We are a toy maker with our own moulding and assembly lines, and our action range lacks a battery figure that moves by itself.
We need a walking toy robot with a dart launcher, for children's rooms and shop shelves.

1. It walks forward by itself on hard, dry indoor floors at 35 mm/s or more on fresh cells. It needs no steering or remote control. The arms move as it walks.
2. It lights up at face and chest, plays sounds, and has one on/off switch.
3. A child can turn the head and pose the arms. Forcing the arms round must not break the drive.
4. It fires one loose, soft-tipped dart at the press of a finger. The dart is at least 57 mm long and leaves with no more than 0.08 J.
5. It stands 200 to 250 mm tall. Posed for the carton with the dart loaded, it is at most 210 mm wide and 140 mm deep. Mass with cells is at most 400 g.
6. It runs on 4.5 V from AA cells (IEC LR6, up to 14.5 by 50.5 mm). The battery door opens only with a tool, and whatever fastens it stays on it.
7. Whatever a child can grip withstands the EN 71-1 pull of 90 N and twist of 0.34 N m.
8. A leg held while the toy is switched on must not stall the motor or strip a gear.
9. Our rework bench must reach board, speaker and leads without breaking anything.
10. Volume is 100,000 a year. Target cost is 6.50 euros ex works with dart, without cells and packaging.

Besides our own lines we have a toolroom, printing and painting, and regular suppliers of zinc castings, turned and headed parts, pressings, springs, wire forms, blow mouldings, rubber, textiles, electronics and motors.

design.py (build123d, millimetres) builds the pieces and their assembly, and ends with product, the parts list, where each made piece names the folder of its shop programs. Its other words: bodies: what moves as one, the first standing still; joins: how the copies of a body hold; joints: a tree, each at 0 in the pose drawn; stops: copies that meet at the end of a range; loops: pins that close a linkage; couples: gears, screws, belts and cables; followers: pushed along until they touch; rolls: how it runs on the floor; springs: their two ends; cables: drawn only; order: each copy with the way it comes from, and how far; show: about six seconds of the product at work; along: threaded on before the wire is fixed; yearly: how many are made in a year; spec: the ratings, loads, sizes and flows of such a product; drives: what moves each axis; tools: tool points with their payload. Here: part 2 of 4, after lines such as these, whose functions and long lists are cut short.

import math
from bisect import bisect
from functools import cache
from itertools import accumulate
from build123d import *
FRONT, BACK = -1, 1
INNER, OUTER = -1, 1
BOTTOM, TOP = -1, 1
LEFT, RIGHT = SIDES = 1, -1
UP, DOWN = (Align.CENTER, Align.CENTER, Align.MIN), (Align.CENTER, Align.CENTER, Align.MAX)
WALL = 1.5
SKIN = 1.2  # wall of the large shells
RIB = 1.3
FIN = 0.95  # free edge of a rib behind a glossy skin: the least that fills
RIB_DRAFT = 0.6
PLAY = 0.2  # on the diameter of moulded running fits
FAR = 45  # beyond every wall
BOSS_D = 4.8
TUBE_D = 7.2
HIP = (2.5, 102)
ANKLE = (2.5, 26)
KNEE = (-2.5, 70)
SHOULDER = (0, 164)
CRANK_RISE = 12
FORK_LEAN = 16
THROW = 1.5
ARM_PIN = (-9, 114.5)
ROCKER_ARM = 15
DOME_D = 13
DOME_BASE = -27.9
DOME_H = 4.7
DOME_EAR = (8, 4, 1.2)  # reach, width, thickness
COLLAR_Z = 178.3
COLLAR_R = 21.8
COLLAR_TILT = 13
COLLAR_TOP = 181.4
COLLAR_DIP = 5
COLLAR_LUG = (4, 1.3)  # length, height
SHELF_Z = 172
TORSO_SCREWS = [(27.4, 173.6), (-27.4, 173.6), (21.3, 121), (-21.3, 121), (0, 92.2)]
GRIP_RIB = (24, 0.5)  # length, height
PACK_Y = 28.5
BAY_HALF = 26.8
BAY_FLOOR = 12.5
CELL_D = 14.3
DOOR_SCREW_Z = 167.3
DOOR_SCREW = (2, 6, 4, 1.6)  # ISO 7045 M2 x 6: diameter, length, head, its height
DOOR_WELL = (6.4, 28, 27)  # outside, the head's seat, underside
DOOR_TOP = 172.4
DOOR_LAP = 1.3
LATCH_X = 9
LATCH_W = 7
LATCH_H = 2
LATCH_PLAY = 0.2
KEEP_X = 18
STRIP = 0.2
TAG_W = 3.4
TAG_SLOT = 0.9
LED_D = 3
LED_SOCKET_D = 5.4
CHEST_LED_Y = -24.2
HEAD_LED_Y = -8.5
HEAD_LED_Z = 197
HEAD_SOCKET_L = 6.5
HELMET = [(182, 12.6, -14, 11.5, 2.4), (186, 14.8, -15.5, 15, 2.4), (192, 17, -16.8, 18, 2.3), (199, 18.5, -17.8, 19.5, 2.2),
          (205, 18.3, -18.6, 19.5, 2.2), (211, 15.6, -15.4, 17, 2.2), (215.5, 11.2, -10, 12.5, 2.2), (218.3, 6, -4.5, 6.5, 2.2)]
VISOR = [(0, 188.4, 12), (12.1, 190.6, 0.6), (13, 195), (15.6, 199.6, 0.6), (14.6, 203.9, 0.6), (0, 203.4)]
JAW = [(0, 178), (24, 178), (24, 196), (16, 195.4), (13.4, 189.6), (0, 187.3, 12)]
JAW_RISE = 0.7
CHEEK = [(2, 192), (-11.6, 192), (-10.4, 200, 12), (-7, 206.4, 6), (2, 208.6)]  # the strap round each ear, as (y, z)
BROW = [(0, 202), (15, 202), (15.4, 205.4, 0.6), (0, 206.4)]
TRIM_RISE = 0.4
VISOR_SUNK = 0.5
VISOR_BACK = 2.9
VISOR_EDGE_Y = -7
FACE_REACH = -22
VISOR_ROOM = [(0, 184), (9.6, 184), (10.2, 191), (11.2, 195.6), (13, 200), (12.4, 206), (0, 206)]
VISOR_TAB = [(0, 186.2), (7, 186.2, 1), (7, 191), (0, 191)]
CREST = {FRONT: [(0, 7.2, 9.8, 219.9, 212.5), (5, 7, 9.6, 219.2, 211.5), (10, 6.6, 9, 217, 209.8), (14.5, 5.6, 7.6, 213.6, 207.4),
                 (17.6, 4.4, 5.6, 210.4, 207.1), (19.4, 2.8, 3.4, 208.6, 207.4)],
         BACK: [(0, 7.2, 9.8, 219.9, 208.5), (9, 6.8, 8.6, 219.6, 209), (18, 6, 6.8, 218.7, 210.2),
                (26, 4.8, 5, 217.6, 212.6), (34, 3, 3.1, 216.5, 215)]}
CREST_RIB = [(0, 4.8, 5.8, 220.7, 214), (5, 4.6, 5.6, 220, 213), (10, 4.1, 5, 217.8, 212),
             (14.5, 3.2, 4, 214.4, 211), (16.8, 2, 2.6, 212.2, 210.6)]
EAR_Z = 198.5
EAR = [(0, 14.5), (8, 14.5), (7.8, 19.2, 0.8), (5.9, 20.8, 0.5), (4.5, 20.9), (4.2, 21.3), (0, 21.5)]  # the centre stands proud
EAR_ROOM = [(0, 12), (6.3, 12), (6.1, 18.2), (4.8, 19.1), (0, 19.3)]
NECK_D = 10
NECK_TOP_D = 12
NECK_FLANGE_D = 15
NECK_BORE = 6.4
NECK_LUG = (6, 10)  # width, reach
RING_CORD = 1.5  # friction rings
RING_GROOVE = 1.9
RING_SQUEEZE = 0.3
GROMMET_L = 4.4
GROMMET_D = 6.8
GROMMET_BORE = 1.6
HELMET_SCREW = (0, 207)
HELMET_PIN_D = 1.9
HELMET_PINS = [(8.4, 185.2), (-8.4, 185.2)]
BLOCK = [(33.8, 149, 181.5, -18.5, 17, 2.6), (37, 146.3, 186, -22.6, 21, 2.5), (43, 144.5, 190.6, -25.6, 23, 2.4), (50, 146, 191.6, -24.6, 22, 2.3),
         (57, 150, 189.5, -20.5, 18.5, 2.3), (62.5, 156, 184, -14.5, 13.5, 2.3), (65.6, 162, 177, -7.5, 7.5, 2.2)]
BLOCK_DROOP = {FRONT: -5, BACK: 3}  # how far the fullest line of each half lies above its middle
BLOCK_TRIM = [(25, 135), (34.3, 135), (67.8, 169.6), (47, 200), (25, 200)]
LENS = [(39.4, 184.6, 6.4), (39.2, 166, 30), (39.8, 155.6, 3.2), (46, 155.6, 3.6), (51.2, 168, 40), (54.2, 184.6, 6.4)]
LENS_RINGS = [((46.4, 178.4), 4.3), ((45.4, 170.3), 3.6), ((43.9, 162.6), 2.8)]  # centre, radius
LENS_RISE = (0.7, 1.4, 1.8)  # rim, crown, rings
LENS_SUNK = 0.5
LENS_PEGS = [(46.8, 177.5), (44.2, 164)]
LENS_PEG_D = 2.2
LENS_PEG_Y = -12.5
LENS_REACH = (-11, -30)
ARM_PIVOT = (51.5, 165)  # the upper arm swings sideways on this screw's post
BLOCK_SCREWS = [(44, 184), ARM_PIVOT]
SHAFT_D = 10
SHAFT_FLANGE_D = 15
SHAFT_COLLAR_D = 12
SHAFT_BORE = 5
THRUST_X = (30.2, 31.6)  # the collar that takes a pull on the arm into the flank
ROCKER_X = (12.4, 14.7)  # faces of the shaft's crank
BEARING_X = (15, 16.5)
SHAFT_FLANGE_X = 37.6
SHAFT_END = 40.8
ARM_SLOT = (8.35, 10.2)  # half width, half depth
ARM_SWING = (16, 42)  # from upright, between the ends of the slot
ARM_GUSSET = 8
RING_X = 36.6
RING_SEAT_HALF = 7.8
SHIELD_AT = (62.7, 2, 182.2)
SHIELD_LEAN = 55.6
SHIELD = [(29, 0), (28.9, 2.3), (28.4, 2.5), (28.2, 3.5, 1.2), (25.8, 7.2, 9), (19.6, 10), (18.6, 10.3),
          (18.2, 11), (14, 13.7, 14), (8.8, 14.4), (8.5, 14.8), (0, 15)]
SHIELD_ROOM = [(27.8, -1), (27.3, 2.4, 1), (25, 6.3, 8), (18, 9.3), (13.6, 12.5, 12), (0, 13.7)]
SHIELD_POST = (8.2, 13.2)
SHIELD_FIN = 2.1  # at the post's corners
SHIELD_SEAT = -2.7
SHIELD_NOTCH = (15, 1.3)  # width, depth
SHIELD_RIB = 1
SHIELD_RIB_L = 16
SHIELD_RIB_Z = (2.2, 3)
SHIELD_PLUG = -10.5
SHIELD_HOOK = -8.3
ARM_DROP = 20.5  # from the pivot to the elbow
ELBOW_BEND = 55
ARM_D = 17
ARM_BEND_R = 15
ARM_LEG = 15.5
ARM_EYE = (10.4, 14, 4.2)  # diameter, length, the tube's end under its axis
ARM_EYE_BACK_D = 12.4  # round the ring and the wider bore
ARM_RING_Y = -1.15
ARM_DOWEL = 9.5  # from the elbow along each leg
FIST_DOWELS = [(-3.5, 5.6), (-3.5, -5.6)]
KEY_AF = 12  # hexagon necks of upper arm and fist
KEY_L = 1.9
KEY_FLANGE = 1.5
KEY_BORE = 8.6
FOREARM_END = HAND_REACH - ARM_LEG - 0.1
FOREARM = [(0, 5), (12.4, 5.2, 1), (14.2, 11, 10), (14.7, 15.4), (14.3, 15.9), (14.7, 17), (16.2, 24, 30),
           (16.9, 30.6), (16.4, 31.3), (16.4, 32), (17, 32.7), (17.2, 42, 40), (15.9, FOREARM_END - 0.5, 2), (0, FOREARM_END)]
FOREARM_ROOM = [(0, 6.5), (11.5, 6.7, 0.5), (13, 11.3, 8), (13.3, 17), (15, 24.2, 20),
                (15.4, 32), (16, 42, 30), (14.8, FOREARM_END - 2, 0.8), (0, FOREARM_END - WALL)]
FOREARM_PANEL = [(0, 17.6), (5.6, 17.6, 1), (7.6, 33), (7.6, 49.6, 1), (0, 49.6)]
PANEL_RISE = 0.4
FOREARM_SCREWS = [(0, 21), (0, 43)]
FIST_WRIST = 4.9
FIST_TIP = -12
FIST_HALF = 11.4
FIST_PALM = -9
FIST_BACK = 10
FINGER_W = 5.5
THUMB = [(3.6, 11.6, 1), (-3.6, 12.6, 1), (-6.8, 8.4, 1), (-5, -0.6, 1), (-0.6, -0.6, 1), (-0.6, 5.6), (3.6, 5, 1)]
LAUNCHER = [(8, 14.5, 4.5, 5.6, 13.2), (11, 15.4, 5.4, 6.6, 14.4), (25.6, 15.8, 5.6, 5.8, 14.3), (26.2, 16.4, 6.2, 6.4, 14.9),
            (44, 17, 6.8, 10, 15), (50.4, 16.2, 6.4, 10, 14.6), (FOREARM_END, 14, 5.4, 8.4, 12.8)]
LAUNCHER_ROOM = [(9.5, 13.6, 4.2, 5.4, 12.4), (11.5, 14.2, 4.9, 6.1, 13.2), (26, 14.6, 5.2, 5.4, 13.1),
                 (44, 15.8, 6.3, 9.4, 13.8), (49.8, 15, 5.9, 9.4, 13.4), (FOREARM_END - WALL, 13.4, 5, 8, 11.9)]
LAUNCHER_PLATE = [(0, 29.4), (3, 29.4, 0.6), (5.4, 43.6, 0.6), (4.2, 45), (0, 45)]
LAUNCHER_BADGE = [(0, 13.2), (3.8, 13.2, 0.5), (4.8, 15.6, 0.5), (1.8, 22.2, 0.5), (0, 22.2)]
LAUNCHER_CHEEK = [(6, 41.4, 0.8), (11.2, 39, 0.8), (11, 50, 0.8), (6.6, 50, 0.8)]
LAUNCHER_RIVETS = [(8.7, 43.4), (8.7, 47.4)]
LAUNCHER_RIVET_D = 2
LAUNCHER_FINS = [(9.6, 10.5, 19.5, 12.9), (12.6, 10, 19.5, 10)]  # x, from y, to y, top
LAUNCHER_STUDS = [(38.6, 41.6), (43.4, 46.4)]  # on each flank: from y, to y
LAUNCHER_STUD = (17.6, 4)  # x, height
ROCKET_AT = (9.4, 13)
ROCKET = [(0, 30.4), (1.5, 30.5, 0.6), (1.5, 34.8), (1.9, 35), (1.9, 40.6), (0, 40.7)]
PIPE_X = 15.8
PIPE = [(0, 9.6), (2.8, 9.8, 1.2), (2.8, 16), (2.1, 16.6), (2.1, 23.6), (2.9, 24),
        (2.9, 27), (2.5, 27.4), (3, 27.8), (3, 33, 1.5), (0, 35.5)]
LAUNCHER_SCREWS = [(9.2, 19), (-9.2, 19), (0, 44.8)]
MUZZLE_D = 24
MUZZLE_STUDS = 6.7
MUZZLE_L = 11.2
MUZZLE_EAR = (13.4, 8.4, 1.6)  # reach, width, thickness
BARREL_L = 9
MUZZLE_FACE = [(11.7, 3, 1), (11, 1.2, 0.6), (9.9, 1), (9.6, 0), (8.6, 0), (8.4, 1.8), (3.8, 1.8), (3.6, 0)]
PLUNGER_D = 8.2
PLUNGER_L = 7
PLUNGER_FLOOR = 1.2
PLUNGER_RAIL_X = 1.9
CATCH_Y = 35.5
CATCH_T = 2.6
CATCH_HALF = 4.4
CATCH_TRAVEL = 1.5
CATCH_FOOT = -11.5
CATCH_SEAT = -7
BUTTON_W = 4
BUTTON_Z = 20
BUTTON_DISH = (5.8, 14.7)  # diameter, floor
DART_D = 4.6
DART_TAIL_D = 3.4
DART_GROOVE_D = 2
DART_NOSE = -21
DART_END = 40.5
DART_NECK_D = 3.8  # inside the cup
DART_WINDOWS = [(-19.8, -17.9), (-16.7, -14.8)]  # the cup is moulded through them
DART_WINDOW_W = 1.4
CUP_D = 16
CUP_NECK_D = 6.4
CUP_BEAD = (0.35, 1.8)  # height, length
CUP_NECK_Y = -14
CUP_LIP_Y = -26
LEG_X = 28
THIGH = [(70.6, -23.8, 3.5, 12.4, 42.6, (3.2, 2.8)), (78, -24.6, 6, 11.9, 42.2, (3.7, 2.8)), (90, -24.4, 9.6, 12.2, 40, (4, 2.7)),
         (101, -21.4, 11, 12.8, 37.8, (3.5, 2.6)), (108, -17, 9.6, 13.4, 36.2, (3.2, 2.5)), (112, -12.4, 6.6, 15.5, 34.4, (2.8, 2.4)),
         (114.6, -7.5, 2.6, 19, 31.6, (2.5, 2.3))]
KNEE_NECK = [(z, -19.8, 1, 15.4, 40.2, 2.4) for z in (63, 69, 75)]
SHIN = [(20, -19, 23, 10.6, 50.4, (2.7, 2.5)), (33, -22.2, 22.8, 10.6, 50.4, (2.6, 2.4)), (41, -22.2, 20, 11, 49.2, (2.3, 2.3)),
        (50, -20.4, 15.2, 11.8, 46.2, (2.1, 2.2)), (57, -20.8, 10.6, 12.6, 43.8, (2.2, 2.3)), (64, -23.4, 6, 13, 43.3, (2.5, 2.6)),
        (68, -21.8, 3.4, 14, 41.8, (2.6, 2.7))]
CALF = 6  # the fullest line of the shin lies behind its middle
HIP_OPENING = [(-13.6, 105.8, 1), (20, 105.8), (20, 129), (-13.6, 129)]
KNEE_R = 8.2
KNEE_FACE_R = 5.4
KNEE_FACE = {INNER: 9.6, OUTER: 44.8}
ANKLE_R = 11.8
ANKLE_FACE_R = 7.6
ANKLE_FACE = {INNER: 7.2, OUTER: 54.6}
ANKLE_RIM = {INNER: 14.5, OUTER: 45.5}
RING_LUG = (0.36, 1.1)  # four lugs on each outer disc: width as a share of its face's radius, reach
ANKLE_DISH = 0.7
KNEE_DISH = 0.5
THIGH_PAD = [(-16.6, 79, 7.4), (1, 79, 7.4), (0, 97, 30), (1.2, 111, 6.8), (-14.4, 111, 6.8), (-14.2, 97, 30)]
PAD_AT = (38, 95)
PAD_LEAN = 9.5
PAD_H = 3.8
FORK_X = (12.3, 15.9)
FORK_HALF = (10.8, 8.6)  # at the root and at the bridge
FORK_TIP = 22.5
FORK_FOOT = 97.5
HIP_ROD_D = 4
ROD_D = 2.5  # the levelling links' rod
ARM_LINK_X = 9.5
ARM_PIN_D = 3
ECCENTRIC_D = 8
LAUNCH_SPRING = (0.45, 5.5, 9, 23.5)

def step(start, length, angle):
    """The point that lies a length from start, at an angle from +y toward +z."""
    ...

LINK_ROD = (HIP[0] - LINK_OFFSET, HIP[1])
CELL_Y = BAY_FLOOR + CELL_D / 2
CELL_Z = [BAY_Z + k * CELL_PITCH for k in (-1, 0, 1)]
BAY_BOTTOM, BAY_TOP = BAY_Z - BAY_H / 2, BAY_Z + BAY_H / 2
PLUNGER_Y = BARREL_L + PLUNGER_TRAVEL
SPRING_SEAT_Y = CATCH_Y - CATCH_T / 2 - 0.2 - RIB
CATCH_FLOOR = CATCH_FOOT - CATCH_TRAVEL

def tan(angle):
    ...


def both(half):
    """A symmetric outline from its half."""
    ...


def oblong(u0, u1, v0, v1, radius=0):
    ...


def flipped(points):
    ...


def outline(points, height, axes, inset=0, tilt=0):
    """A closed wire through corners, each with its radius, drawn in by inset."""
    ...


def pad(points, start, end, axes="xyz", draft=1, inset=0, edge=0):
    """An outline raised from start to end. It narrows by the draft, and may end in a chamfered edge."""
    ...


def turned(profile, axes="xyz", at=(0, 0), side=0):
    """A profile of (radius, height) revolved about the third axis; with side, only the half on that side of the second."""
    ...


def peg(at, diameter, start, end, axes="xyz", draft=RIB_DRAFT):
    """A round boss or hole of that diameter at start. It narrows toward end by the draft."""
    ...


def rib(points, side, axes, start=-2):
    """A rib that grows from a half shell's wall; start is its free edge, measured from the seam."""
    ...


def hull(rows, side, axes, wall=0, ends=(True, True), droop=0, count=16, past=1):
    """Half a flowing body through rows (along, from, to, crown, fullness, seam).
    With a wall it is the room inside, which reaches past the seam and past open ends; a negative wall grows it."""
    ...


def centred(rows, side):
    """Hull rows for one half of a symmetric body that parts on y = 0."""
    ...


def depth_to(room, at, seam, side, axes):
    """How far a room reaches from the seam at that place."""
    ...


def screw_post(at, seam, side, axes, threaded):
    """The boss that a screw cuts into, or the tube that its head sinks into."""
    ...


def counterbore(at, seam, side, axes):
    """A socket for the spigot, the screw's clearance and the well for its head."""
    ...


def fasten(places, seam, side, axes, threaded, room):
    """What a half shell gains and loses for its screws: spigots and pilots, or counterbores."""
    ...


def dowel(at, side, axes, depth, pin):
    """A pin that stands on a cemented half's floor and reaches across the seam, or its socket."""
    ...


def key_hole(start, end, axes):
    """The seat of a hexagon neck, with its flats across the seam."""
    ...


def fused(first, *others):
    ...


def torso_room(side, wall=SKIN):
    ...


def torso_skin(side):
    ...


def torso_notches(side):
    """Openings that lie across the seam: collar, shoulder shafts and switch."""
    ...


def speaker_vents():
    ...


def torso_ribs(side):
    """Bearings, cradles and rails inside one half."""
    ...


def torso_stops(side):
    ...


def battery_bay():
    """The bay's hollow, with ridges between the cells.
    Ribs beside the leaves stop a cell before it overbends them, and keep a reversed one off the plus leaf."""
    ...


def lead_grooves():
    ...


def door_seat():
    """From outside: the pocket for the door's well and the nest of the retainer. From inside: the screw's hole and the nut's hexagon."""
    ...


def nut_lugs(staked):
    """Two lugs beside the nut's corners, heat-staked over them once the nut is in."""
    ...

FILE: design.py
def floor_windows():
    """Slots that hold the contacts' tags against the wall, and the windows through which the lips are moulded."""
    edge = BAY_HALF - STRIP - 0.05
    slots = [oblong(s * edge, s * (edge + TAG_SLOT), z - TAG_W / 2 - 0.05, z + TAG_W / 2 + 0.05) for s in (1, -1) for z in CELL_Z]
    lips = [oblong(s * LATCH_X - LATCH_W / 2 - 0.5, s * LATCH_X + LATCH_W / 2 + 0.5, BAY_BOTTOM - 0.3, BAY_BOTTOM + LATCH_H + 0.5) for s in (1, -1)]
    return [pad(points, BAY_FLOOR + 0.2, BAY_FLOOR - 1.6, "xzy", 0) for points in slots] + [pad(points, PACK_Y + LATCH_PLAY, BAY_FLOOR - 2, "xzy", -RIB_DRAFT)
        for points in lips]


def make_torso_back(staked=True):
    fins, noses = torso_stops(BACK)
    with BuildPart() as room:
        add(torso_room(BACK))
        add(torso_ribs(BACK) + fins, mode=Mode.SUBTRACT)
    with BuildPart() as shell:
        add(torso_skin(BACK))
        add(room.part, mode=Mode.SUBTRACT)
        add(noses)
        add(battery_bay(), mode=Mode.SUBTRACT)
        for s in (1, -1):  # lips over the door's tabs
            add(pad(oblong(s * LATCH_X - LATCH_W / 2, s * LATCH_X + LATCH_W / 2, BAY_BOTTOM - DOOR_LAP, BAY_BOTTOM + LATCH_H),
                    PACK_Y, PACK_Y + WALL, "xzy", 2))
        add(floor_windows() + lead_grooves(), mode=Mode.SUBTRACT)
        add(torso_notches(BACK) + speaker_vents() + door_seat(), mode=Mode.SUBTRACT)
        add([counterbore(at, 0, BACK, "xzy") for at in TORSO_SCREWS], mode=Mode.SUBTRACT)
        add(nut_lugs(staked))
    return shell.part


def make_battery_door():
    edge = BAY_BOTTOM + LATCH_H + 0.2
    with BuildPart() as door:
        add(pad(oblong(-BAY_HALF - DOOR_LAP, BAY_HALF + DOOR_LAP, BAY_BOTTOM - DOOR_LAP, DOOR_TOP, 2), PACK_Y, PACK_Y + SKIN, "xzy", 2, edge=0.3))
        for s in (1, -1):
            add(pad(oblong(s * LATCH_X - LATCH_W / 2 - 0.3, s * LATCH_X + LATCH_W / 2 + 0.3, BAY_BOTTOM - 3, edge), PACK_Y, PACK_Y + 2, "xzy", -2),
                mode=Mode.SUBTRACT)
            add(pad(oblong(s * LATCH_X - LATCH_W / 2 + 0.5, s * LATCH_X + LATCH_W / 2 - 0.5, BAY_BOTTOM + 0.2, edge + 2),
                    PACK_Y, PACK_Y - 1.2, "xzy", 2))
            add(pad(oblong(s * KEEP_X - FIN / 2, s * KEEP_X + FIN / 2, BAY_BOTTOM + 3, BAY_TOP - LATCH_H - 2),
                    CELL_Y + CELL_D / 2 + 0.35, PACK_Y, "xzy", -2))  # keeps the cells in
        for z in CELL_Z:  # grip ribs
            add(pad(oblong(-GRIP_RIB[0] / 2, GRIP_RIB[0] / 2, z - WALL / 2, z + WALL / 2, 0.6), PACK_Y + 1, PACK_Y + SKIN + GRIP_RIB[1], "xzy", 5))
        outside, seat, under = DOOR_WELL
        add(peg((0, DOOR_SCREW_Z), outside, PACK_Y, under, "xzy", 5))  # the screw's head lies in a well
        add([peg((0, DOOR_SCREW_Z), DOOR_SCREW[2] + 0.4, seat, PACK_Y + 3, "xzy", -2),
             peg((0, DOOR_SCREW_Z), DOOR_SCREW[0] + 0.2, under - 1, PACK_Y, "xzy", 0)], mode=Mode.SUBTRACT)
    return door.part


def collar_body(wall=0):
    """A cone of 45 degrees that leans forward, cut off under the chin, on an upright skirt; with a wall, the room inside."""
    sunk = wall * math.sqrt(2)
    cone = turned([(0, -16), (COLLAR_R + 16 - sunk, -16), (COLLAR_R - 10 - sunk, 10), (0, 10)],
                  "yxz").rotate(Axis.X, COLLAR_TILT).translate((0, 0, COLLAR_Z - SHELF_Z))
    top = COLLAR_TOP - SHELF_Z - wall
    front = pad([(wall, -wall), (wall, top + wall * tan(COLLAR_DIP)), (-30, top - 30 * tan(COLLAR_DIP)), (-30, -wall)], -30, 30, "yzx", 0)
    return cone & front & peg((0, 0), 2 * (COLLAR_R - wall), -wall, 18, "xyz", 1)


def make_collar():
    length, height = COLLAR_LUG
    with BuildPart() as collar:
        add(collar_body())
        add(collar_body(WALL), mode=Mode.SUBTRACT)
        add([pad(oblong(s * (COLLAR_R - WALL - 0.1), s * (COLLAR_R - 0.15), -1, length), 0, height, "xyz", 2) for s in (1, -1)])  # lugs
        add(peg((0, 0), NECK_TOP_D + 0.8, 0, 12, "xyz", 1), mode=Mode.SUBTRACT)
    return collar.part


def make_chest_dome():
    r, socket, (reach, width, thick) = DOME_D / 2, DOME_BASE - CHEST_LED_Y, DOME_EAR
    with BuildPart() as dome:
        with BuildSketch(Plane.XZ):
            with BuildLine():
                Polyline((r - 0.1, DOME_H - 2.6), (r - 0.05, -thick / 2), (r - WALL, -thick / 2), (r - WALL - 0.1, DOME_H - 3.2),
                         (LED_SOCKET_D / 2 + 0.1, DOME_H - 2),
                         (LED_SOCKET_D / 2, socket), (LED_D / 2 + 0.05, socket), (LED_D / 2, DOME_H - 1.6), (0, DOME_H - 1.6), (0, DOME_H))
                TangentArc((0, DOME_H), (r - 0.1, DOME_H - 2.6), tangent=(1, 0))
            make_face()
        revolve(axis=Axis.Z)
        add([pad(oblong(s * (r - 1), s * reach, -width / 2, width / 2), -thick / 2, thick / 2, "xyz", 2) for s in (1, -1)])  # ears
    return dome.part


# ---------------------------------------------------------------- Head

def helmet(side, wall=0):
    return hull(centred(HELMET, side), side, "zxy", wall, count=14)


def crest(rows, side, wall=0):
    """A ridge lofted from the seam through rounded trapezoids."""
    rows = [(y, t, f, z1, z0) for y, t, f, z1, z0 in rows if z1 - z0 > 3 * wall]
    wires = [outline([(-f, z0), (f, z0), (t, z1, min(0.9, (z1 - z0) / 3) + wall), (-t, z1, min(0.9, (z1 - z0) / 3) + wall)],
                     side * (y or -0.8 * bool(wall)), "xzy", wall) for y, t, f, z1, z0 in rows]
    return Solid.make_loft(wires)


def ears(profile, side):
    return [turned([(p[0], s * p[1], *p[2:]) for p in profile], "zyx", (EAR_Z, 0), side) for s in (1, -1)]


def neck_bore(grown=0):
    r = NECK_BORE / 2 + grown
    return turned([(0, SHELF_Z - 5), (r, SHELF_Z - 5), (r, SHELF_Z + 2), (r + 0.9, SHELF_Z + 3), (r + 0.9, HELMET[0][0] + 3), (0, HELMET[0][0] + 3)])


def helmet_half(side):
    """Shell, crest, ears and neck that both halves have."""
    r, flange, under = NECK_D / 2, NECK_FLANGE_D / 2, SHELF_Z - RING_GROOVE
    neck = [(0, under - 1.7), (flange, under - 1.5), (flange, under - 0.1), (r, under), (r, SHELF_Z),
            (flange, SHELF_Z + 0.1), (flange, SHELF_Z + 1.6),
            (NECK_TOP_D / 2, SHELF_Z + 1.9), (NECK_TOP_D / 2, HELMET[0][0] + 1), (0, HELMET[0][0] + 1)]
    with BuildPart() as room:
        add(helmet(side, SKIN))
        add([turned([(r, s * h) for r, h in EAR_ROOM], "zyx", (EAR_Z, 0)) & pad(oblong(-30, 30, 180, 220), -0.9 * side, 20 * side, "xzy", 0)
             for s in (1, -1)])
        if side == BACK:
            add(crest(CREST[BACK], side, WALL))
        add(screw_post(HELMET_SCREW, 0, side, "xzy", side == FRONT), mode=Mode.SUBTRACT)
        add([peg(at, HELMET_PIN_D + 2.1, -2 * side, 20 * side, "xzy", -RIB_DRAFT) for at in HELMET_PINS], mode=Mode.SUBTRACT)
    with BuildPart() as shell:
        add(helmet(side))
        if side == FRONT:
            add(helmet(side, -JAW_RISE) & pad(both(JAW), 1, FACE_REACH, "xzy"))
            trim = helmet(side, -TRIM_RISE)
            add([trim & pad(CHEEK, s * VISOR[2][0], s * FAR, "yzx", 0) for s in (1, -1)] + [trim & pad(both(BROW), VISOR_EDGE_Y - 2, FACE_REACH, "xzy")])
            add(crest(CREST_RIB, side))
        add(crest(CREST[side], side))
        add(ears(EAR, side))
        add(turned(neck, side=side))
        add(room.part, mode=Mode.SUBTRACT)
        add(neck_bore(), mode=Mode.SUBTRACT)
    return shell.part


def visor_window():
    return pad(both(VISOR), VISOR_EDGE_Y + 1.5, FACE_REACH, "xzy")


def make_helmet_front():
    spigots, pilots = fasten([HELMET_SCREW], 0, FRONT, "xzy", True, helmet(FRONT, SKIN))
    with BuildPart() as shell:
        add(helmet_half(FRONT))
        add(spigots + [peg(at, HELMET_PIN_D, -1, 2, "xzy", 2) for at in HELMET_PINS])
        add(pilots + [visor_window()], mode=Mode.SUBTRACT)
    return shell.part


def make_helmet_back():
    width, reach = NECK_LUG
    with BuildPart() as shell:
        add(helmet_half(BACK))
        add(pad(oblong(-width / 2, width / 2, SHELF_Z - 3.3, SHELF_Z - 2.1), NECK_D / 2 + 1, reach, "xzy", RIB_DRAFT))  # stop lug
        add([counterbore(HELMET_SCREW, 0, BACK, "xzy")] + [peg(at, HELMET_PIN_D + 0.05, -1, 5, "xzy") for at in HELMET_PINS], mode=Mode.SUBTRACT)
    return shell.part


def make_grommet():
    """Squeezed between the helmet's halves, it grips the visor lamp's two leads in the neck."""
    with BuildPart() as grommet:
        Cylinder(GROMMET_D / 2, GROMMET_L, align=UP)
        chamfer(grommet.edges().group_by(Axis.Z)[-1], 0.4)
        Hole(GROMMET_BORE / 2)
    return grommet.part


def make_visor():
    with BuildPart() as visor:
        add(helmet(FRONT, VISOR_SUNK) & pad(both(VISOR), VISOR_EDGE_Y, FACE_REACH, "xzy", inset=0.1))
        add(helmet(FRONT, SKIN + 0.25) & pad(both(VISOR_TAB), VISOR_EDGE_Y, FACE_REACH, "xzy"))
        add(helmet(FRONT, VISOR_BACK) & pad(both(VISOR_ROOM), VISOR_EDGE_Y + 2, FACE_REACH, "xzy"), mode=Mode.SUBTRACT)
        add(peg((0, HEAD_LED_Z), LED_SOCKET_D, HEAD_LED_Y, HEAD_LED_Y - HEAD_SOCKET_L - 0.6, "xzy", -1))  # lamp socket
        add(peg((0, HEAD_LED_Z), LED_D + 0.1, HEAD_LED_Y, HEAD_LED_Y - HEAD_SOCKET_L, "xzy"), mode=Mode.SUBTRACT)
    return visor.part


# ---------------------------------------------------------------- Shoulders, drawn for the left side

SHIELD_PLACE = Location(SHIELD_AT, (0, SHIELD_LEAN, 0))


def elbow_at(spread, hand=LEFT):
    """The elbow's place with the arm swung out so far; z runs up the upper arm."""
    return Location((hand * ARM_PIVOT[0], 0, ARM_PIVOT[1]), (0, -hand * spread, 0)) * Pos(0, 0, -ARM_DROP)


def block(side, wall=0):
    rows = [(x, z0, z1, back if side > 0 else front, full, 0) for x, z0, z1, front, back, full in BLOCK]
    return hull(rows, side, "xzy", wall, droop=BLOCK_DROOP[side], count=14)


@cache
def trimmed_block(side, wall=0):
    return block(side, wall) & pad(BLOCK_TRIM, -2 * side, 30 * side, "xzy", inset=wall)


def block_notches():
    """Openings across the seam: shoulder shaft, its friction ring, upper arm and shield post."""
    wide, deep = ARM_SLOT
    slot = [(wide + 0.2, 0), (wide, deep, 2), (-wide, deep, 2), (-wide - 0.2, 0), (-wide, -deep, 2), (wide, -deep, 2)]
    w, l = SHIELD_POST[0] / 2 + 0.05, SHIELD_POST[1] / 2 + 0.15
    post = [(w + 0.1, -SHIELD_AT[1]), (w, l), (-w, l), (-w - 0.1, -SHIELD_AT[1]), (-w, -l), (w, -l)]
    return [peg(SHOULDER, SHAFT_D + 0.3, BLOCK[0][0] - 2, SHAFT_FLANGE_X + 1, "yzx", 0),
            peg(SHOULDER, SHAFT_D + 2 * (RING_CORD - RING_SQUEEZE), RING_X - RING_GROOVE / 2, SHAFT_FLANGE_X + 0.5, "yzx", 0),
            *(pad(slot, 0, ARM_DROP - ARM_EYE[2] - 0.3, "xyz", 0).moved(elbow_at(spread)) for spread in ARM_SWING),
            pad(post, SHIELD_PLUG - 0.2, 0, "xyz", 0).moved(SHIELD_PLACE)]


def lens_holes():
    return [peg((x, z), LENS_PEG_D + 0.4, LENS_REACH[0] - 3, LENS_REACH[1], "xzy") for x, z in LENS_PEGS]

@cache
def shoulder_half(side):
    hollow = trimmed_block(side, SKIN)
    with BuildPart() as room:
        add(hollow)
        if side == FRONT:  # the wall steps in behind the sunken lens
            add(pad(LENS, *LENS_REACH, "xzy", -1, -0.9) - block(side, SKIN + LENS_SUNK), mode=Mode.SUBTRACT)
        add(rib(oblong(BLOCK[0][0] - 3, SHAFT_FLANGE_X - 0.3, SHOULDER[1] - RING_SEAT_HALF, SHOULDER[1] + RING_SEAT_HALF), side, "xzy"),
            mode=Mode.SUBTRACT)  # friction seat
        # One gusset keeps the arm's eye in the middle of its post, the other ties the post to the wall beside the slot
        for reach, edge in ((ARM_DROP + ARM_GUSSET, ARM_EYE[1] / 2 + 0.1), (0, ARM_SLOT[1] + 0.3)):
            add(rib(oblong(-FIN / 2, FIN / 2, ARM_DROP, reach), side, "xzy", edge).moved(elbow_at(sum(ARM_SWING) / 2)), mode=Mode.SUBTRACT)
        cheek, hook = SHIELD_POST[0] / 2 + 0.1, SHIELD_HOOK + 0.15
        socket = [rib(oblong(s * cheek, s * (cheek + RIB), hook, SHIELD_SEAT), side, "xzy") for s in (1, -1)]
        socket.append(rib(oblong(-cheek - 0.5, cheek + 0.5, hook + 0.1, hook + 0.1 + FIN), side, "xzy", SHIELD_POST[1] / 2 + 0.1 + side * SHIELD_AT[1]))
        add([wall.translate((0, -SHIELD_AT[1], 0)).moved(SHIELD_PLACE) for wall in socket], mode=Mode.SUBTRACT)  # the shield's socket
        add([screw_post(at, 0, side, "xzy", side == FRONT) for at in BLOCK_SCREWS], mode=Mode.SUBTRACT)
    spigots, holes = fasten(BLOCK_SCREWS, 0, side, "xzy", side == FRONT, hollow)
    with BuildPart() as shell:
        add(trimmed_block(side))
        if side == FRONT:
            add(pad(LENS, *LENS_REACH, "xzy", -1, -0.05) - block(side, LENS_SUNK + 0.08), mode=Mode.SUBTRACT)
        add(room.part, mode=Mode.SUBTRACT)
        if side == FRONT:
            add(spigots)
            add(lens_holes(), mode=Mode.SUBTRACT)
        add(block_notches() + holes, mode=Mode.SUBTRACT)
    return shell.part


def make_left_shoulder_front():
    return shoulder_half(FRONT)


def make_left_shoulder_back():
    return shoulder_half(BACK)


def make_right_shoulder_front():
    return mirror(shoulder_half(FRONT), Plane.YZ)


def make_right_shoulder_back():
    return mirror(shoulder_half(BACK), Plane.YZ)


@cache
def make_left_lens():
    rim, crown, rings = (block(FRONT, -rise) for rise in LENS_RISE)
    near, far = LENS_REACH
    with BuildPart() as lens:
        add(rim & pad(LENS, *LENS_REACH, "xzy"))
        add(crown & pad(LENS, *LENS_REACH, "xzy", inset=1))
        for at, r in LENS_RINGS:
            add(rings & turned([(r - 0.9, near - 1), (r + 0.1, near - 1), (r - 0.1, far), (r - 0.6, far)], "xzy", at))
        add(block(FRONT, LENS_SUNK), mode=Mode.SUBTRACT)
        for at in LENS_PEGS:
            add(peg(at, LENS_PEG_D, -depth_to(block(FRONT), at, 0, FRONT, "xzy") - 0.4, LENS_PEG_Y, "xzy"))
    return lens.part


def make_right_lens():
    return mirror(make_left_lens(), Plane.YZ)


def shield_notches():
    width, depth = SHIELD_NOTCH
    return [pad(oblong(-width / 2, width / 2, s * (SHIELD[0][0] - 5), s * (SHIELD[0][0] + 4)), -0.5, depth, "xyz", 25) for s in (1, -1)]


def hook_notches():
    """The shoulder's halves close in these, between the post's seat and its hooks."""
    w, l = SHIELD_POST[0] / 2, SHIELD_POST[1] / 2
    return [pad(oblong(-l - 2, l + 2, SHIELD_HOOK, SHIELD_SEAT), s * w, s * FAR, "yzx", -RIB_DRAFT) for s in (1, -1)]


def make_shield():
    w, l, rim, crown = SHIELD_POST[0] / 2, SHIELD_POST[1] / 2, SHIELD[0][0], SHIELD[-1][1]
    with BuildPart() as room:
        add(turned(SHIELD_ROOM + [(0, -1)]))
        add([pad(oblong(-SHIELD_RIB / 2 + s * (w - 1), SHIELD_RIB / 2 + s * (w - 1), 1 - rim, rim - 1), SHIELD_RIB_Z[0], crown + 1, "xyz", -RIB_DRAFT)
             for s in (1, -1)], mode=Mode.SUBTRACT)
        add(pad(oblong(-SHIELD_RIB_L, SHIELD_RIB_L, -SHIELD_RIB / 2, SHIELD_RIB / 2), SHIELD_RIB_Z[1], crown + 1, "xyz", -RIB_DRAFT),
            mode=Mode.SUBTRACT)
    with BuildPart() as shield:
        add(turned(SHIELD + [(0, 0)]))
        add(room.part, mode=Mode.SUBTRACT)
        post = [(0, -l), (w + SHIELD_FIN, -l), (w + SHIELD_FIN, 1.1 - l), (w, 1.1 - l),
                (w, l - 1.1), (w + SHIELD_FIN, l - 1.1), (w + SHIELD_FIN, l), (0, l)]
        add(pad(both(post), SHIELD_PLUG, crown - 1.4, "xyz", -RIB_DRAFT))
        add(pad(oblong(1.1 - w, w - 1.1, 1 - l, l - 1, 0.4), SHIELD_PLUG - 1, crown - 1.7, "xyz", RIB_DRAFT), mode=Mode.SUBTRACT)
        add(hook_notches(), mode=Mode.SUBTRACT)
        add(shield_notches(), mode=Mode.SUBTRACT)
    return shield.part


def make_shoulder_shaft():
    """Rocks in the torso, driven at its crank pin; the arm sits on its end by a friction ring, which slips all round before the link is overloaded."""
    r, collar = SHAFT_D / 2, SHAFT_COLLAR_D / 2
    profile = [(0, ROCKER_X[0]), (collar, ROCKER_X[0] + 0.15), (collar, ROCKER_X[1] - 0.05), (r, ROCKER_X[1]), (r, BEARING_X[1] + 0.3),
               (collar, BEARING_X[1] + 0.35), (collar, BEARING_X[1] + 1.7),
               (r, BEARING_X[1] + 1.8), (r, THRUST_X[0]), (collar, THRUST_X[0] + 0.1), (collar, THRUST_X[1] - 0.05), (r, THRUST_X[1]),
               (r, SHAFT_FLANGE_X), (SHAFT_FLANGE_D / 2, SHAFT_FLANGE_X + 0.1), (SHAFT_FLANGE_D / 2, SHAFT_END - 0.15), (0, SHAFT_END)]
    with BuildPart() as shaft:
        add(turned(profile, "yzx"))
        for s in (1, -1):
            add(pad(oblong(ROCKER_X[0] + 0.05, ROCKER_X[1] - 0.1, -ROCKER_ARM - 2.4, -3), 0, s * 2.6, "xyz", 1))
        add(turned([(0, ARM_LINK_X), (ARM_PIN_D / 2 - 0.3, ARM_LINK_X + 0.05), (ARM_PIN_D / 2, ARM_LINK_X + 0.35), (ARM_PIN_D / 2, ROCKER_X[0] + 1),
                    (0, ROCKER_X[0] + 1)], "yzx", (-ROCKER_ARM, 0)))
        add(shaft_core(), mode=Mode.SUBTRACT)
    return shaft.part


def shaft_core(start=ROCKER_X[0] - 1):
    return peg((0, 0), SHAFT_BORE + 0.6 + 2 * tan(1) * (ROCKER_X[0] - start), start, SHAFT_END - 2, "yzx", 1)


# ---------------------------------------------------------------- Arms

def keyed_end(side):
    """Half a hexagon neck and its flange, along y from 0, with the hexagon's corners on the seam."""
    corner, r = KEY_AF / math.sqrt(3), ARM_D / 2
    neck = pad([(corner, 0), (corner / 2, side * KEY_AF / 2), (-corner / 2, side * KEY_AF / 2), (-corner, 0)], -0.5, KEY_L + 0.5, "xzy", 0)
    return [neck, turned([(0, KEY_L - 0.2), (r, KEY_L + 0.05), (r, KEY_L + KEY_FLANGE - 0.1), (0, KEY_L + KEY_FLANGE + 0.15)], "xzy", side=side)]


def elbow_tube(radius, short=0):
    """The bent upper arm about the elbow point; its legs, to the shoulder and to the forearm, lie to both sides of -y."""
    half, run = ELBOW_BEND / 2, ARM_BEND_R * tan(ELBOW_BEND / 2)
    centre = -ARM_BEND_R / math.cos(math.radians(half))
    disc = Face(Wire([Edge.make_three_point_arc((0, centre + ARM_BEND_R - radius, 0), (0, centre + ARM_BEND_R, radius),
                                                (0, centre + ARM_BEND_R + radius, 0)),
                      Edge.make_line((0, centre + ARM_BEND_R + radius, 0), (0, centre + ARM_BEND_R - radius, 0))]))
    pivot = Axis((0, centre, 0), (0, 0, 1))
    stubs = [turned([(0, run), (radius, run), (radius, leg - short - 0.15), (0, leg - short + 0.1)], "xzy", side=1).rotate(Axis.Z, angle)
             for leg, angle in zip((ARM_DROP - ARM_EYE[2], ARM_LEG), elbow_legs())]
    return fused(Solid.revolve(disc.rotate(pivot, -half), ELBOW_BEND, pivot), *stubs)


def elbow_legs():
    return 90 + ELBOW_BEND / 2, -90 - ELBOW_BEND / 2


def elbow_room(wall=SKIN, past=1):
    bore = turned([(0, ARM_LEG - 4), (KEY_BORE / 2 + SKIN - wall, ARM_LEG - 4), (KEY_BORE / 2 + SKIN - wall, ARM_LEG + KEY_L + KEY_FLANGE + past),
                   (0, ARM_LEG + KEY_L + KEY_FLANGE + past)], "xzy", side=1)
    return fused(elbow_tube(ARM_D / 2 - wall, wall + 0.6), bore.rotate(Axis.Z, elbow_legs()[1]))


def eye_bore(grown=0):
    """Steps for the front half's boss, the friction ring and the back half's tube."""
    end, boss, ring, tube = ARM_EYE[1] / 2 + 0.5, BOSS_D / 2 + 0.18, BOSS_D / 2 + RING_CORD - RING_SQUEEZE + 0.05, TUBE_D / 2 + 0.18
    steps = [(boss + 0.5, -end), (boss, 1 - end), (boss, ARM_RING_Y - RING_GROOVE / 2 - 0.1), (ring, ARM_RING_Y - RING_GROOVE / 2),
             (ring, -0.2), (tube, 0), (tube, end - 1), (tube + 0.4, end)]
    return turned([(0, -end), *((r + grown, x) for r, x in steps), (0, end)], "yzx", (ARM_DROP, 0)).rotate(Axis.Z, elbow_legs()[0])


def upper_arm(pins):
    """An eye at the shoulder, a hexagon neck at the forearm, and two pins or their sockets."""
    (up, down), r, end = elbow_legs(), ARM_EYE[0] / 2, ARM_EYE[1] / 2
    back, ring = ARM_EYE_BACK_D / 2, ARM_RING_Y - RING_GROOVE / 2
    eye = [turned([(0, -end), (r, 0.1 - end), (r, ring - 1), (back, ring + 1), (back, end - 0.1), (0, end)], "yzx", (ARM_DROP, 0), TOP),
           pad(oblong(0.2 - end, end - 0.2, ARM_DROP - ARM_EYE[2] - 1, ARM_DROP), 0, r - 0.8, "xyz")]
    with BuildPart() as half:
        add(elbow_tube(ARM_D / 2))
        add([body.rotate(Axis.Z, up) for body in eye] + [body.translate((0, ARM_LEG, 0)).rotate(Axis.Z, down) for body in keyed_end(TOP)])
        add([elbow_room(), eye_bore()], mode=Mode.SUBTRACT)
        add([dowel((0, ARM_DOWEL), TOP, "xyz", ARM_D / 2 - SKIN + 0.4, pins).rotate(Axis.Z, angle) for angle in (up, down)])
    return half.part


def make_upper_arm_half():
    return upper_arm(False)


def make_upper_arm_counterhalf():
    return mirror(upper_arm(True), Plane.XY)


def forearm_notches():
    return [key_hole(y - 3, y + 3, "xzy") for y in (FOREARM[0][1], FOREARM_END)]


def forearm_half(side):
    hollow = turned(FOREARM_ROOM, "xzy")
    with BuildPart() as room:
        add(hollow)
        if side == TOP:  # the wall follows the raised panel
            add(turned([(r and r + PANEL_RISE, *rest) for r, *rest in FOREARM_ROOM], "xzy") & pad(both(FOREARM_PANEL), 5, FAR / 2, "xyz", 2, SKIN))
        add([screw_post(at, 0, side, "xyz", side == TOP) for at in FOREARM_SCREWS], mode=Mode.SUBTRACT)
    spigots, holes = fasten(FOREARM_SCREWS, 0, side, "xyz", side == TOP, hollow)
    with BuildPart() as shell:
        add(turned(FOREARM, "xzy", side=side))
        if side == TOP:
            add(turned([(r and r + PANEL_RISE, *rest) for r, *rest in FOREARM], "xzy", side=side) & pad(both(FOREARM_PANEL), 5, FAR / 2, "xyz", 2))
        add(room.part, mode=Mode.SUBTRACT)
        if side == TOP:
            add(spigots)
        add(forearm_notches() + holes, mode=Mode.SUBTRACT)
    return shell.part


def make_forearm_top():
    return forearm_half(TOP)


def make_forearm_bottom():
    return forearm_half(BOTTOM)


def fist_room(side, wall=SKIN):
    """The hollow in half the fist, and the bore through its wrist."""
    high = (FIST_BACK if side > 0 else -FIST_PALM) - 1 - wall
    return [pad(oblong(FIST_TIP + 1.5 + wall, FIST_WRIST - WALL, -FIST_HALF + 0.7 + wall, FIST_HALF - 0.7 - wall, 1.5),
                -side, side * high, "yzx", 2, edge=1.5),
            peg((0, 0), KEY_BORE, 0, FIST_WRIST + KEY_L + KEY_FLANGE + 1, "xzy", 0)]


def fist_half(side):
    """Palm (-x) or back (+x) of the left fist; the thumb lies toward +z."""
    high = FIST_BACK if side > 0 else FIST_PALM
    fingers = [(k - 1.5) * FINGER_W for k in range(4)]
    with BuildPart() as fist:
        add(pad([(FIST_WRIST, -FIST_HALF + 1.2, 3), (FIST_WRIST, FIST_HALF - 1.2, 3), (FIST_TIP + 1.4, FIST_HALF + 0.1, 1.5),
                 (FIST_TIP + 1.4, -FIST_HALF - 0.1, 1.5)], 0, high - side, "yzx", 2, edge=1.2))
        for z in fingers:
            joint = lambda y0, y1: oblong(y0, y1, z - FINGER_W / 2 + 0.1, z + FINGER_W / 2 - 0.1, 1.3)
            add(pad(joint(FIST_TIP, FIST_TIP + 4), 0, high * 0.48, "yzx", 3, edge=0.6))
            add(pad(joint(FIST_TIP + 0.75, FIST_TIP + 6.4), high * 0.3, high, "yzx", 3, 0.1, 0.8))
            if side < 0 and z < 0:  # fingertips beside the thumb
                add(pad(joint(FIST_TIP + 7, FIST_TIP + 13), high * 0.6, high, "yzx", 3, 0.1, 0.8))
        if side < 0:
            add(pad(THUMB, 0, high - 1.4, "yzx", 2, edge=1.2))
        else:
            add(pad(oblong(FIST_TIP + 7.6, FIST_WRIST - 2.4, -7.5, 7.5, 2), high * 0.6, high, "yzx", 3, edge=0.7))
        add([end.translate((0, FIST_WRIST, 0)).rotate(Axis.Y, 90) for end in keyed_end(side)])
        add(fist_room(side), mode=Mode.SUBTRACT)
        add([dowel(at, side, "yzx", abs(high) - 1.8, side < 0) for at in FIST_DOWELS])
    return fist.part


def make_fist_palm():
    return fist_half(-1)


def make_fist_back():
    return fist_half(1)


# ---------------------------------------------------------------- Launcher

def faceted(rows, side, past=0):
    """Half an eight-sided body, lofted along y."""
    first, last = rows[0][0], rows[-1][0]
    wires = [outline([(half, -side * past), (half - 0.25, side * flank), (flat, side * top), (-flat, side * top),
                      (-half + 0.25, side * flank), (-half, -side * past)],
                     y, "xzy", tilt=tan(1) * (1 - 2 * (y - first) / (last - first)) * (not past)) for y, half, flank, flat, top in rows]
    return Solid.make_loft([wire.rotate(Axis((0, wire.center().Y, 0), (1, 0, 0)), side * (2 * k / (len(rows) - 1) - 1) * bool(past))
                            for k, wire in enumerate(wires)], ruled=True)


def launcher_notches():
    return [peg((0, 0), MUZZLE_D + 0.2, LAUNCHER[0][0] - 2, MUZZLE_L + 0.1, "xzy", 0), key_hole(FOREARM_END - 3, FOREARM_END + 3, "xzy")]


def tab_hole():
    wide, deep = BUTTON_W / 2 + 0.2, CATCH_T / 2 + 0.15
    return pad(oblong(-wide, wide, CATCH_Y - deep, CATCH_Y + deep), -CATCH_FLOOR - 0.5, BUTTON_DISH[1] + 0.2, "xyz", RIB_DRAFT)


def launcher_ribs(side):
    """Pockets for the muzzle's ears, rails for the plunger and the guide of the release."""
    reach, width, thick = MUZZLE_EAR
    rear, guide = CATCH_Y + CATCH_T / 2 + 0.2, CATCH_HALF + 0.2
    pocket = pad(oblong(-reach - 0.1, reach + 0.1, MUZZLE_L - thick - 0.05, MUZZLE_L + 0.05), side * (width / 2 + 0.05), -3 * side, "xyz", -1)
    ribs = [rib(oblong(s * (MUZZLE_D / 2 - 1), s * (reach + 4), LAUNCHER[0][0], MUZZLE_L + RIB), side, "xyz") - pocket for s in (1, -1)]
    bore = peg((0, 0), PLUNGER_D + 0.3, 0, SPRING_SEAT_Y + 0.1, "xzy", 0)
    ribs += [rib(oblong(s * PLUNGER_RAIL_X, s * (PLUNGER_RAIL_X + RIB), MUZZLE_L + 0.8, SPRING_SEAT_Y + 0.5), side, "xyz", 1) - bore for s in (1, -1)]
    housing = rib(oblong(-guide - RIB, guide + RIB, SPRING_SEAT_Y, rear + RIB), side, "xyz")
    slot = pad(oblong(-guide, guide, SPRING_SEAT_Y + RIB + 0.1, rear - 0.1), side * -CATCH_FLOOR, -3 * side, "xyz", -RIB_DRAFT)
    return ribs + [housing.cut(slot, peg((0, 0), DART_TAIL_D + 0.4, 0, FOREARM_END, "xzy", 0))] + [screw_post(at, 0, side, "xyz", side == TOP)
        for at in LAUNCHER_SCREWS]


def launcher_half(side):
    hollow = faceted(LAUNCHER_ROOM, side, 1)
    with BuildPart() as room:
        add(hollow)
        add(launcher_ribs(side), mode=Mode.SUBTRACT)
    spigots, holes = fasten(LAUNCHER_SCREWS, 0, side, "xyz", side == TOP, hollow)
    top = LAUNCHER[4][4]
    with BuildPart() as shell:
        add(faceted(LAUNCHER, side))
        for s in (1, -1):
            add(turned(PIPE, "xzy", (s * PIPE_X, 0), side))
            add([pad(oblong(s * (x - 0.8), s * (x + 0.8), y0, y1, 0.5), side * 4, side * z, "xyz", 2, edge=0.4) for x, y0, y1, z in LAUNCHER_FINS])
            add([pad(oblong(s * (LAUNCHER_STUD[0] - 2), s * LAUNCHER_STUD[0], *along), 0, side * LAUNCHER_STUD[1], "xyz", 2, edge=0.3)
                 for along in LAUNCHER_STUDS])
            if side == TOP:
                add(pad(LAUNCHER_CHEEK if s > 0 else flipped(LAUNCHER_CHEEK), 8, top + 0.3, "xyz", 2, edge=0.7))
                add([peg((s * x, y), LAUNCHER_RIVET_D, top, top + 0.8, "xyz", 25) for x, y in LAUNCHER_RIVETS])
                add(turned(ROCKET, "xzy", (s * ROCKET_AT[0], ROCKET_AT[1]), TOP))
                add([pad(oblong(s * (ROCKET_AT[0] - r), s * (ROCKET_AT[0] + r), y0, y1), ROCKET_AT[1], 7, "xyz", -2) for r, y0, y1 in
                     ((ROCKET[2][0], ROCKET[0][1], ROCKET[3][1]), (ROCKET[3][0], ROCKET[3][1], ROCKET[5][1]))])
        if side == TOP:
            add(pad(both(LAUNCHER_PLATE), top - 1.4, top + 0.8, "xyz", 8))
            add(pad(both(LAUNCHER_BADGE), top - 1.4, top, "xyz", 8))
        add(room.part, mode=Mode.SUBTRACT)
        if side == TOP:
            add(spigots)
            add([tab_hole(), peg((0, CATCH_Y), *BUTTON_DISH, BUTTON_Z, "xyz", -3)], mode=Mode.SUBTRACT)
        add(launcher_notches() + holes, mode=Mode.SUBTRACT)
    return shell.part


def make_launcher_top():
    return launcher_half(TOP)


def make_launcher_bottom():
    return launcher_half(BOTTOM)


def make_muzzle():
    r, bore, (reach, width, thick) = MUZZLE_D / 2, DART_D / 2 + 0.15, MUZZLE_EAR
    floor = MUZZLE_FACE[-2][1]
    with BuildPart() as muzzle:
        add(turned([(r, MUZZLE_L), *MUZZLE_FACE, (bore + 0.3, 0), (bore, 0.4), (bore + 0.1, BARREL_L),
                    (bore + 1.3, BARREL_L), (bore + 1.4, floor + WALL),
                    (r - WALL - 0.4, floor + WALL, 0.7), (r - WALL, MUZZLE_L)], "xzy"))
        for k in range(4):  # studs and webs in the face
            add(turned([(0.5, floor + 0.5), (1.7, floor + 0.5), (1.55, 0.3), (0.6, 0.3)], "xzy", (MUZZLE_STUDS, 0)).rotate(Axis.Y, 90 * k))
            add(pad(oblong(bore + 0.8, MUZZLE_FACE[3][0] - 0.5, -0.65, 0.65), floor + 0.5, 0.6, "xzy", 2).rotate(Axis.Y, 45 + 90 * k))
        add([pad(oblong(s * (r - 1), s * reach, -width / 2, width / 2), MUZZLE_L, MUZZLE_L - thick, "xzy", 1) for s in (1, -1)])
    return muzzle.part


def make_plunger():
    """A cup on the launch spring; the dart's tail passes through it and its shoulder pushes it back."""
    with BuildPart() as plunger:
        Cone(PLUNGER_D / 2 - 0.08, PLUNGER_D / 2, PLUNGER_L, align=(Align.CENTER, Align.CENTER, Align.MIN))
        chamfer(plunger.edges().group_by(Axis.Z)[0], 0.3)
        with Locations((0, 0, PLUNGER_FLOOR)):
            Cone(LAUNCH_SPRING[1] / 2 + 0.15, LAUNCH_SPRING[1] / 2 + 0.27, PLUNGER_L,
                 align=(Align.CENTER, Align.CENTER, Align.MIN), mode=Mode.SUBTRACT)
        Hole(DART_TAIL_D / 2 + 0.1)
    return plunger.part


def make_release():
    """A plate that ends in the firing tab; the lower edge of its window stands in the dart's groove."""
    sill, t, post = -DART_GROOVE_D / 2 - 0.05, CATCH_T / 2, BUTTON_W / 2
    plate = [(0, CATCH_SEAT), (2, CATCH_SEAT), (2, CATCH_FOOT), (CATCH_HALF, CATCH_FOOT, 0.5), (CATCH_HALF, -CATCH_FLOOR, 0.5),
             (post, -CATCH_FLOOR), (post, BUTTON_Z, 0.8), (0, BUTTON_Z)]
    with BuildPart() as release:
        add(pad(both(plate), -t, t, "xzy", 0))
        add(turned([(0, CATCH_SEAT + 0.5), (0.85, CATCH_SEAT + 0.5), (0.85, CATCH_SEAT - 1.4), (0, CATCH_SEAT - 1.6)]))  # spring pip
        window = lambda low, y: outline(oblong(-DART_TAIL_D / 2 - 0.4, DART_TAIL_D / 2 + 0.4, low, DART_TAIL_D / 2 + CATCH_TRAVEL + 0.3), y, "xzy")
        add(Solid.make_loft([window(sill - 1.2, -t - 0.2), window(sill, t - 0.8), window(sill, t + 0.2)], ruled=True), mode=Mode.SUBTRACT)
    return release.part


def from_neck(profile):
    """The dart's own origin lies where its cup ends."""
    return [(r, y - CUP_NECK_Y, *rest) for r, y, *rest in profile]


def make_dart_shaft():
    r, tail, groove = DART_D / 2, DART_TAIL_D / 2, DART_GROOVE_D / 2
    latch = CATCH_Y + CATCH_T / 2
    neck = DART_NECK_D / 2
    profile = [(0, DART_NOSE), (neck, DART_NOSE + 0.1), (neck, CUP_NECK_Y), (r, CUP_NECK_Y + 0.05),
               (r, PLUNGER_Y - 0.02), (tail, PLUNGER_Y), (tail, latch - CATCH_T - 0.6), (groove, latch - CATCH_T + 0.2), (groove, latch),
               (tail, latch + 0.02), (tail, latch + 1.2), (0.7, DART_END - 0.05), (0, DART_END)]
    with BuildPart() as shaft:
        add(turned(from_neck(profile), "xzy"))
        add([pad(oblong(-DART_WINDOW_W / 2, DART_WINDOW_W / 2, y0 - CUP_NECK_Y, y1 - CUP_NECK_Y, 0.4), -r, r, "xyz", 0) for y0, y1 in DART_WINDOWS],
            mode=Mode.SUBTRACT)
        for sx in (1, -1):  # four flutes
            for sz in (1, -1):
                add(pad(oblong(sx * 0.7, sx * 4, 2, PLUNGER_Y - CUP_NECK_Y - 2), sz * 0.7, sz * 3, "xyz", -3), mode=Mode.SUBTRACT)
    return shaft.part


def suction_cup():
    neck, lip, (high, long) = CUP_NECK_D / 2, CUP_D / 2, CUP_BEAD
    return turned(from_neck([(0, CUP_NECK_Y), (neck + high, CUP_NECK_Y, 0.4), (neck + high, CUP_NECK_Y - long + high), (neck, CUP_NECK_Y - long),
                             (neck, CUP_LIP_Y + 4.4, 1), (lip - 2.4, CUP_LIP_Y + 2.8, 6),
                             (lip, CUP_LIP_Y + 0.5), (lip, CUP_LIP_Y),
                             (lip - 0.8, CUP_LIP_Y), (lip - 3.4, CUP_LIP_Y + 2.2, 6), (0, CUP_LIP_Y + 3.2)]), "xzy")


def make_dart_cup():
    with BuildPart() as cup:
        add(suction_cup())
        add(make_dart_shaft(), mode=Mode.SUBTRACT)
    return cup.part

# ---------------------------------------------------------------- Legs, drawn for the left side

PAD_PLACE = Location((PAD_AT[0], 0, PAD_AT[1]), (0, -PAD_LEAN, 0))


def leg_hull(rows, side, wall=0, ends=(True, True), **more):
    halves = [(z, y0, y1, outer if side > 0 else inner, full[side > 0] if isinstance(full, tuple) else full, LEG_X)
              for z, y0, y1, inner, outer, full in rows]
    return hull(halves, side, "zyx", wall, ends, CALF if rows is SHIN else 0, **more)


def knee_disc(side, wall=0):
    face = KNEE_FACE[side] - side * wall * 1.3
    if wall:
        return turned([(0, LEG_X - 1.4 * side), (KNEE_R - wall + 0.2, LEG_X - 1.4 * side), (KNEE_R - wall - 0.1, face - 1.2 * side),
                       (KNEE_FACE_R - wall / 3, face), (0, face)], "yzx", KNEE)
    return turned([(0, LEG_X), (KNEE_R + 0.2, LEG_X), (KNEE_R - 0.1, face - 2.2 * side, 1), (KNEE_FACE_R, face, 0.5), (KNEE_FACE_R - 1.3, face),
                   (KNEE_FACE_R - 1.5, face - KNEE_DISH * side), (0, face - KNEE_DISH * side)], "yzx", KNEE)


def thigh_pad():
    points = [(y, z - PAD_AT[1], r) for y, z, r in THIGH_PAD]
    return pad(points, -3.5, PAD_H, "yzx", 16, -0.9).moved(PAD_PLACE)


@cache
def leg_room(side, wall=SKIN):
    with BuildPart() as room:
        add(leg_hull(THIGH, side, wall, count=14))
        add(leg_hull(KNEE_NECK, side, wall, (False, False), count=3, past=1.1))
        add(leg_hull(SHIN, side, wall, (False, True), past=1.2))
        add(knee_disc(side, wall))
        if side == OUTER:
            add(pad(THIGH_PAD, LEG_X, LEG_X + 20, "yzx", inset=2.4) & pad(oblong(-30, 30, -30, 30), -20,
                PAD_H - wall - 0.4, "yzx", 0).moved(PAD_PLACE))
    return room.part


def ankle_hollow(side, wall=WALL):
    face, rim = ANKLE_FACE[side], ANKLE_RIM[side]
    return turned([(0, rim - side), (ANKLE_R - wall + 0.1, rim - side), (ANKLE_R - wall - 0.1, face - 4.4 * side),
                   (ANKLE_FACE_R - wall / 2, face - side * (ANKLE_DISH + wall)), (0, face - side * (ANKLE_DISH + wall))], "yzx", ANKLE)


def fork_point(across, along):
    return step(step(HIP, along, 90 + FORK_LEAN), across, FORK_LEAN)


def rod_holes():
    """The leg's bearing on the hip rod, and the slot round the link's rod, whose ends stop a leg that is forced past its stride."""
    (y, z), wide, high = LINK_ROD, ROD_D / 2 + 0.4, ROD_D / 2 + 1.4
    return [peg(HIP, HIP_ROD_D + PLAY - 0.05, FORK_X[0] - 1, LEG_X + 1, "yzx", -0.5),
            pad(oblong(y - wide, y + wide, z - high, z + high, wide - 0.1), FORK_X[0] - 1, FORK_X[1] + 3, "yzx", -1)]


def fork_outline():
    (y, z), (root, bridge) = ARM_PIN, FORK_HALF
    return [(y - 4, FORK_FOOT, 2), (HIP[0] + 4.4, FORK_FOOT, 2), (*fork_point(root, 6), 6), (*fork_point(bridge, FORK_TIP), 6),
            (*fork_point(-bridge, FORK_TIP), 4), (y - 4, z + 2)]


def fork():
    """A closed yoke round the eccentric: its bridge ties the two sides together."""
    slot = ECCENTRIC_D / 2 + PLAY / 2
    window = [(*fork_point(a * slot, CRANK_RISE + b * (THROW + slot + 0.3)), slot - 0.2) for a, b in ((1, -1), (1, 1), (-1, 1), (-1, -1))]
    return pad(fork_outline(), FORK_X[1], FORK_X[0], "yzx", RIB_DRAFT) - pad(window, FORK_X[1], FORK_X[0], "yzx", 0)


def fork_heel():
    """Joins the yoke to the back of the thigh."""
    behind = pad(oblong(HIP[0], FAR, FORK_FOOT, HIP_OPENING[0][1] + 1), FORK_X[1], LEG_X, "yzx", 0)
    return (pad(fork_outline(), FORK_X[1], FORK_X[1] + 6, "yzx", 0) & behind) - leg_hull(THIGH, INNER, SKIN / 2, count=14)


def ring_lugs(centre, radius, face):
    half, reach = RING_LUG[0] * radius / 2, RING_LUG[1]
    lug = pad(oblong(radius - 0.9, radius + reach, -half, half), face - 2, face - 0.1, "yzx", 3)
    return [lug.rotate(Axis.X, 90 * k).translate((0, *centre)) for k in range(4)]
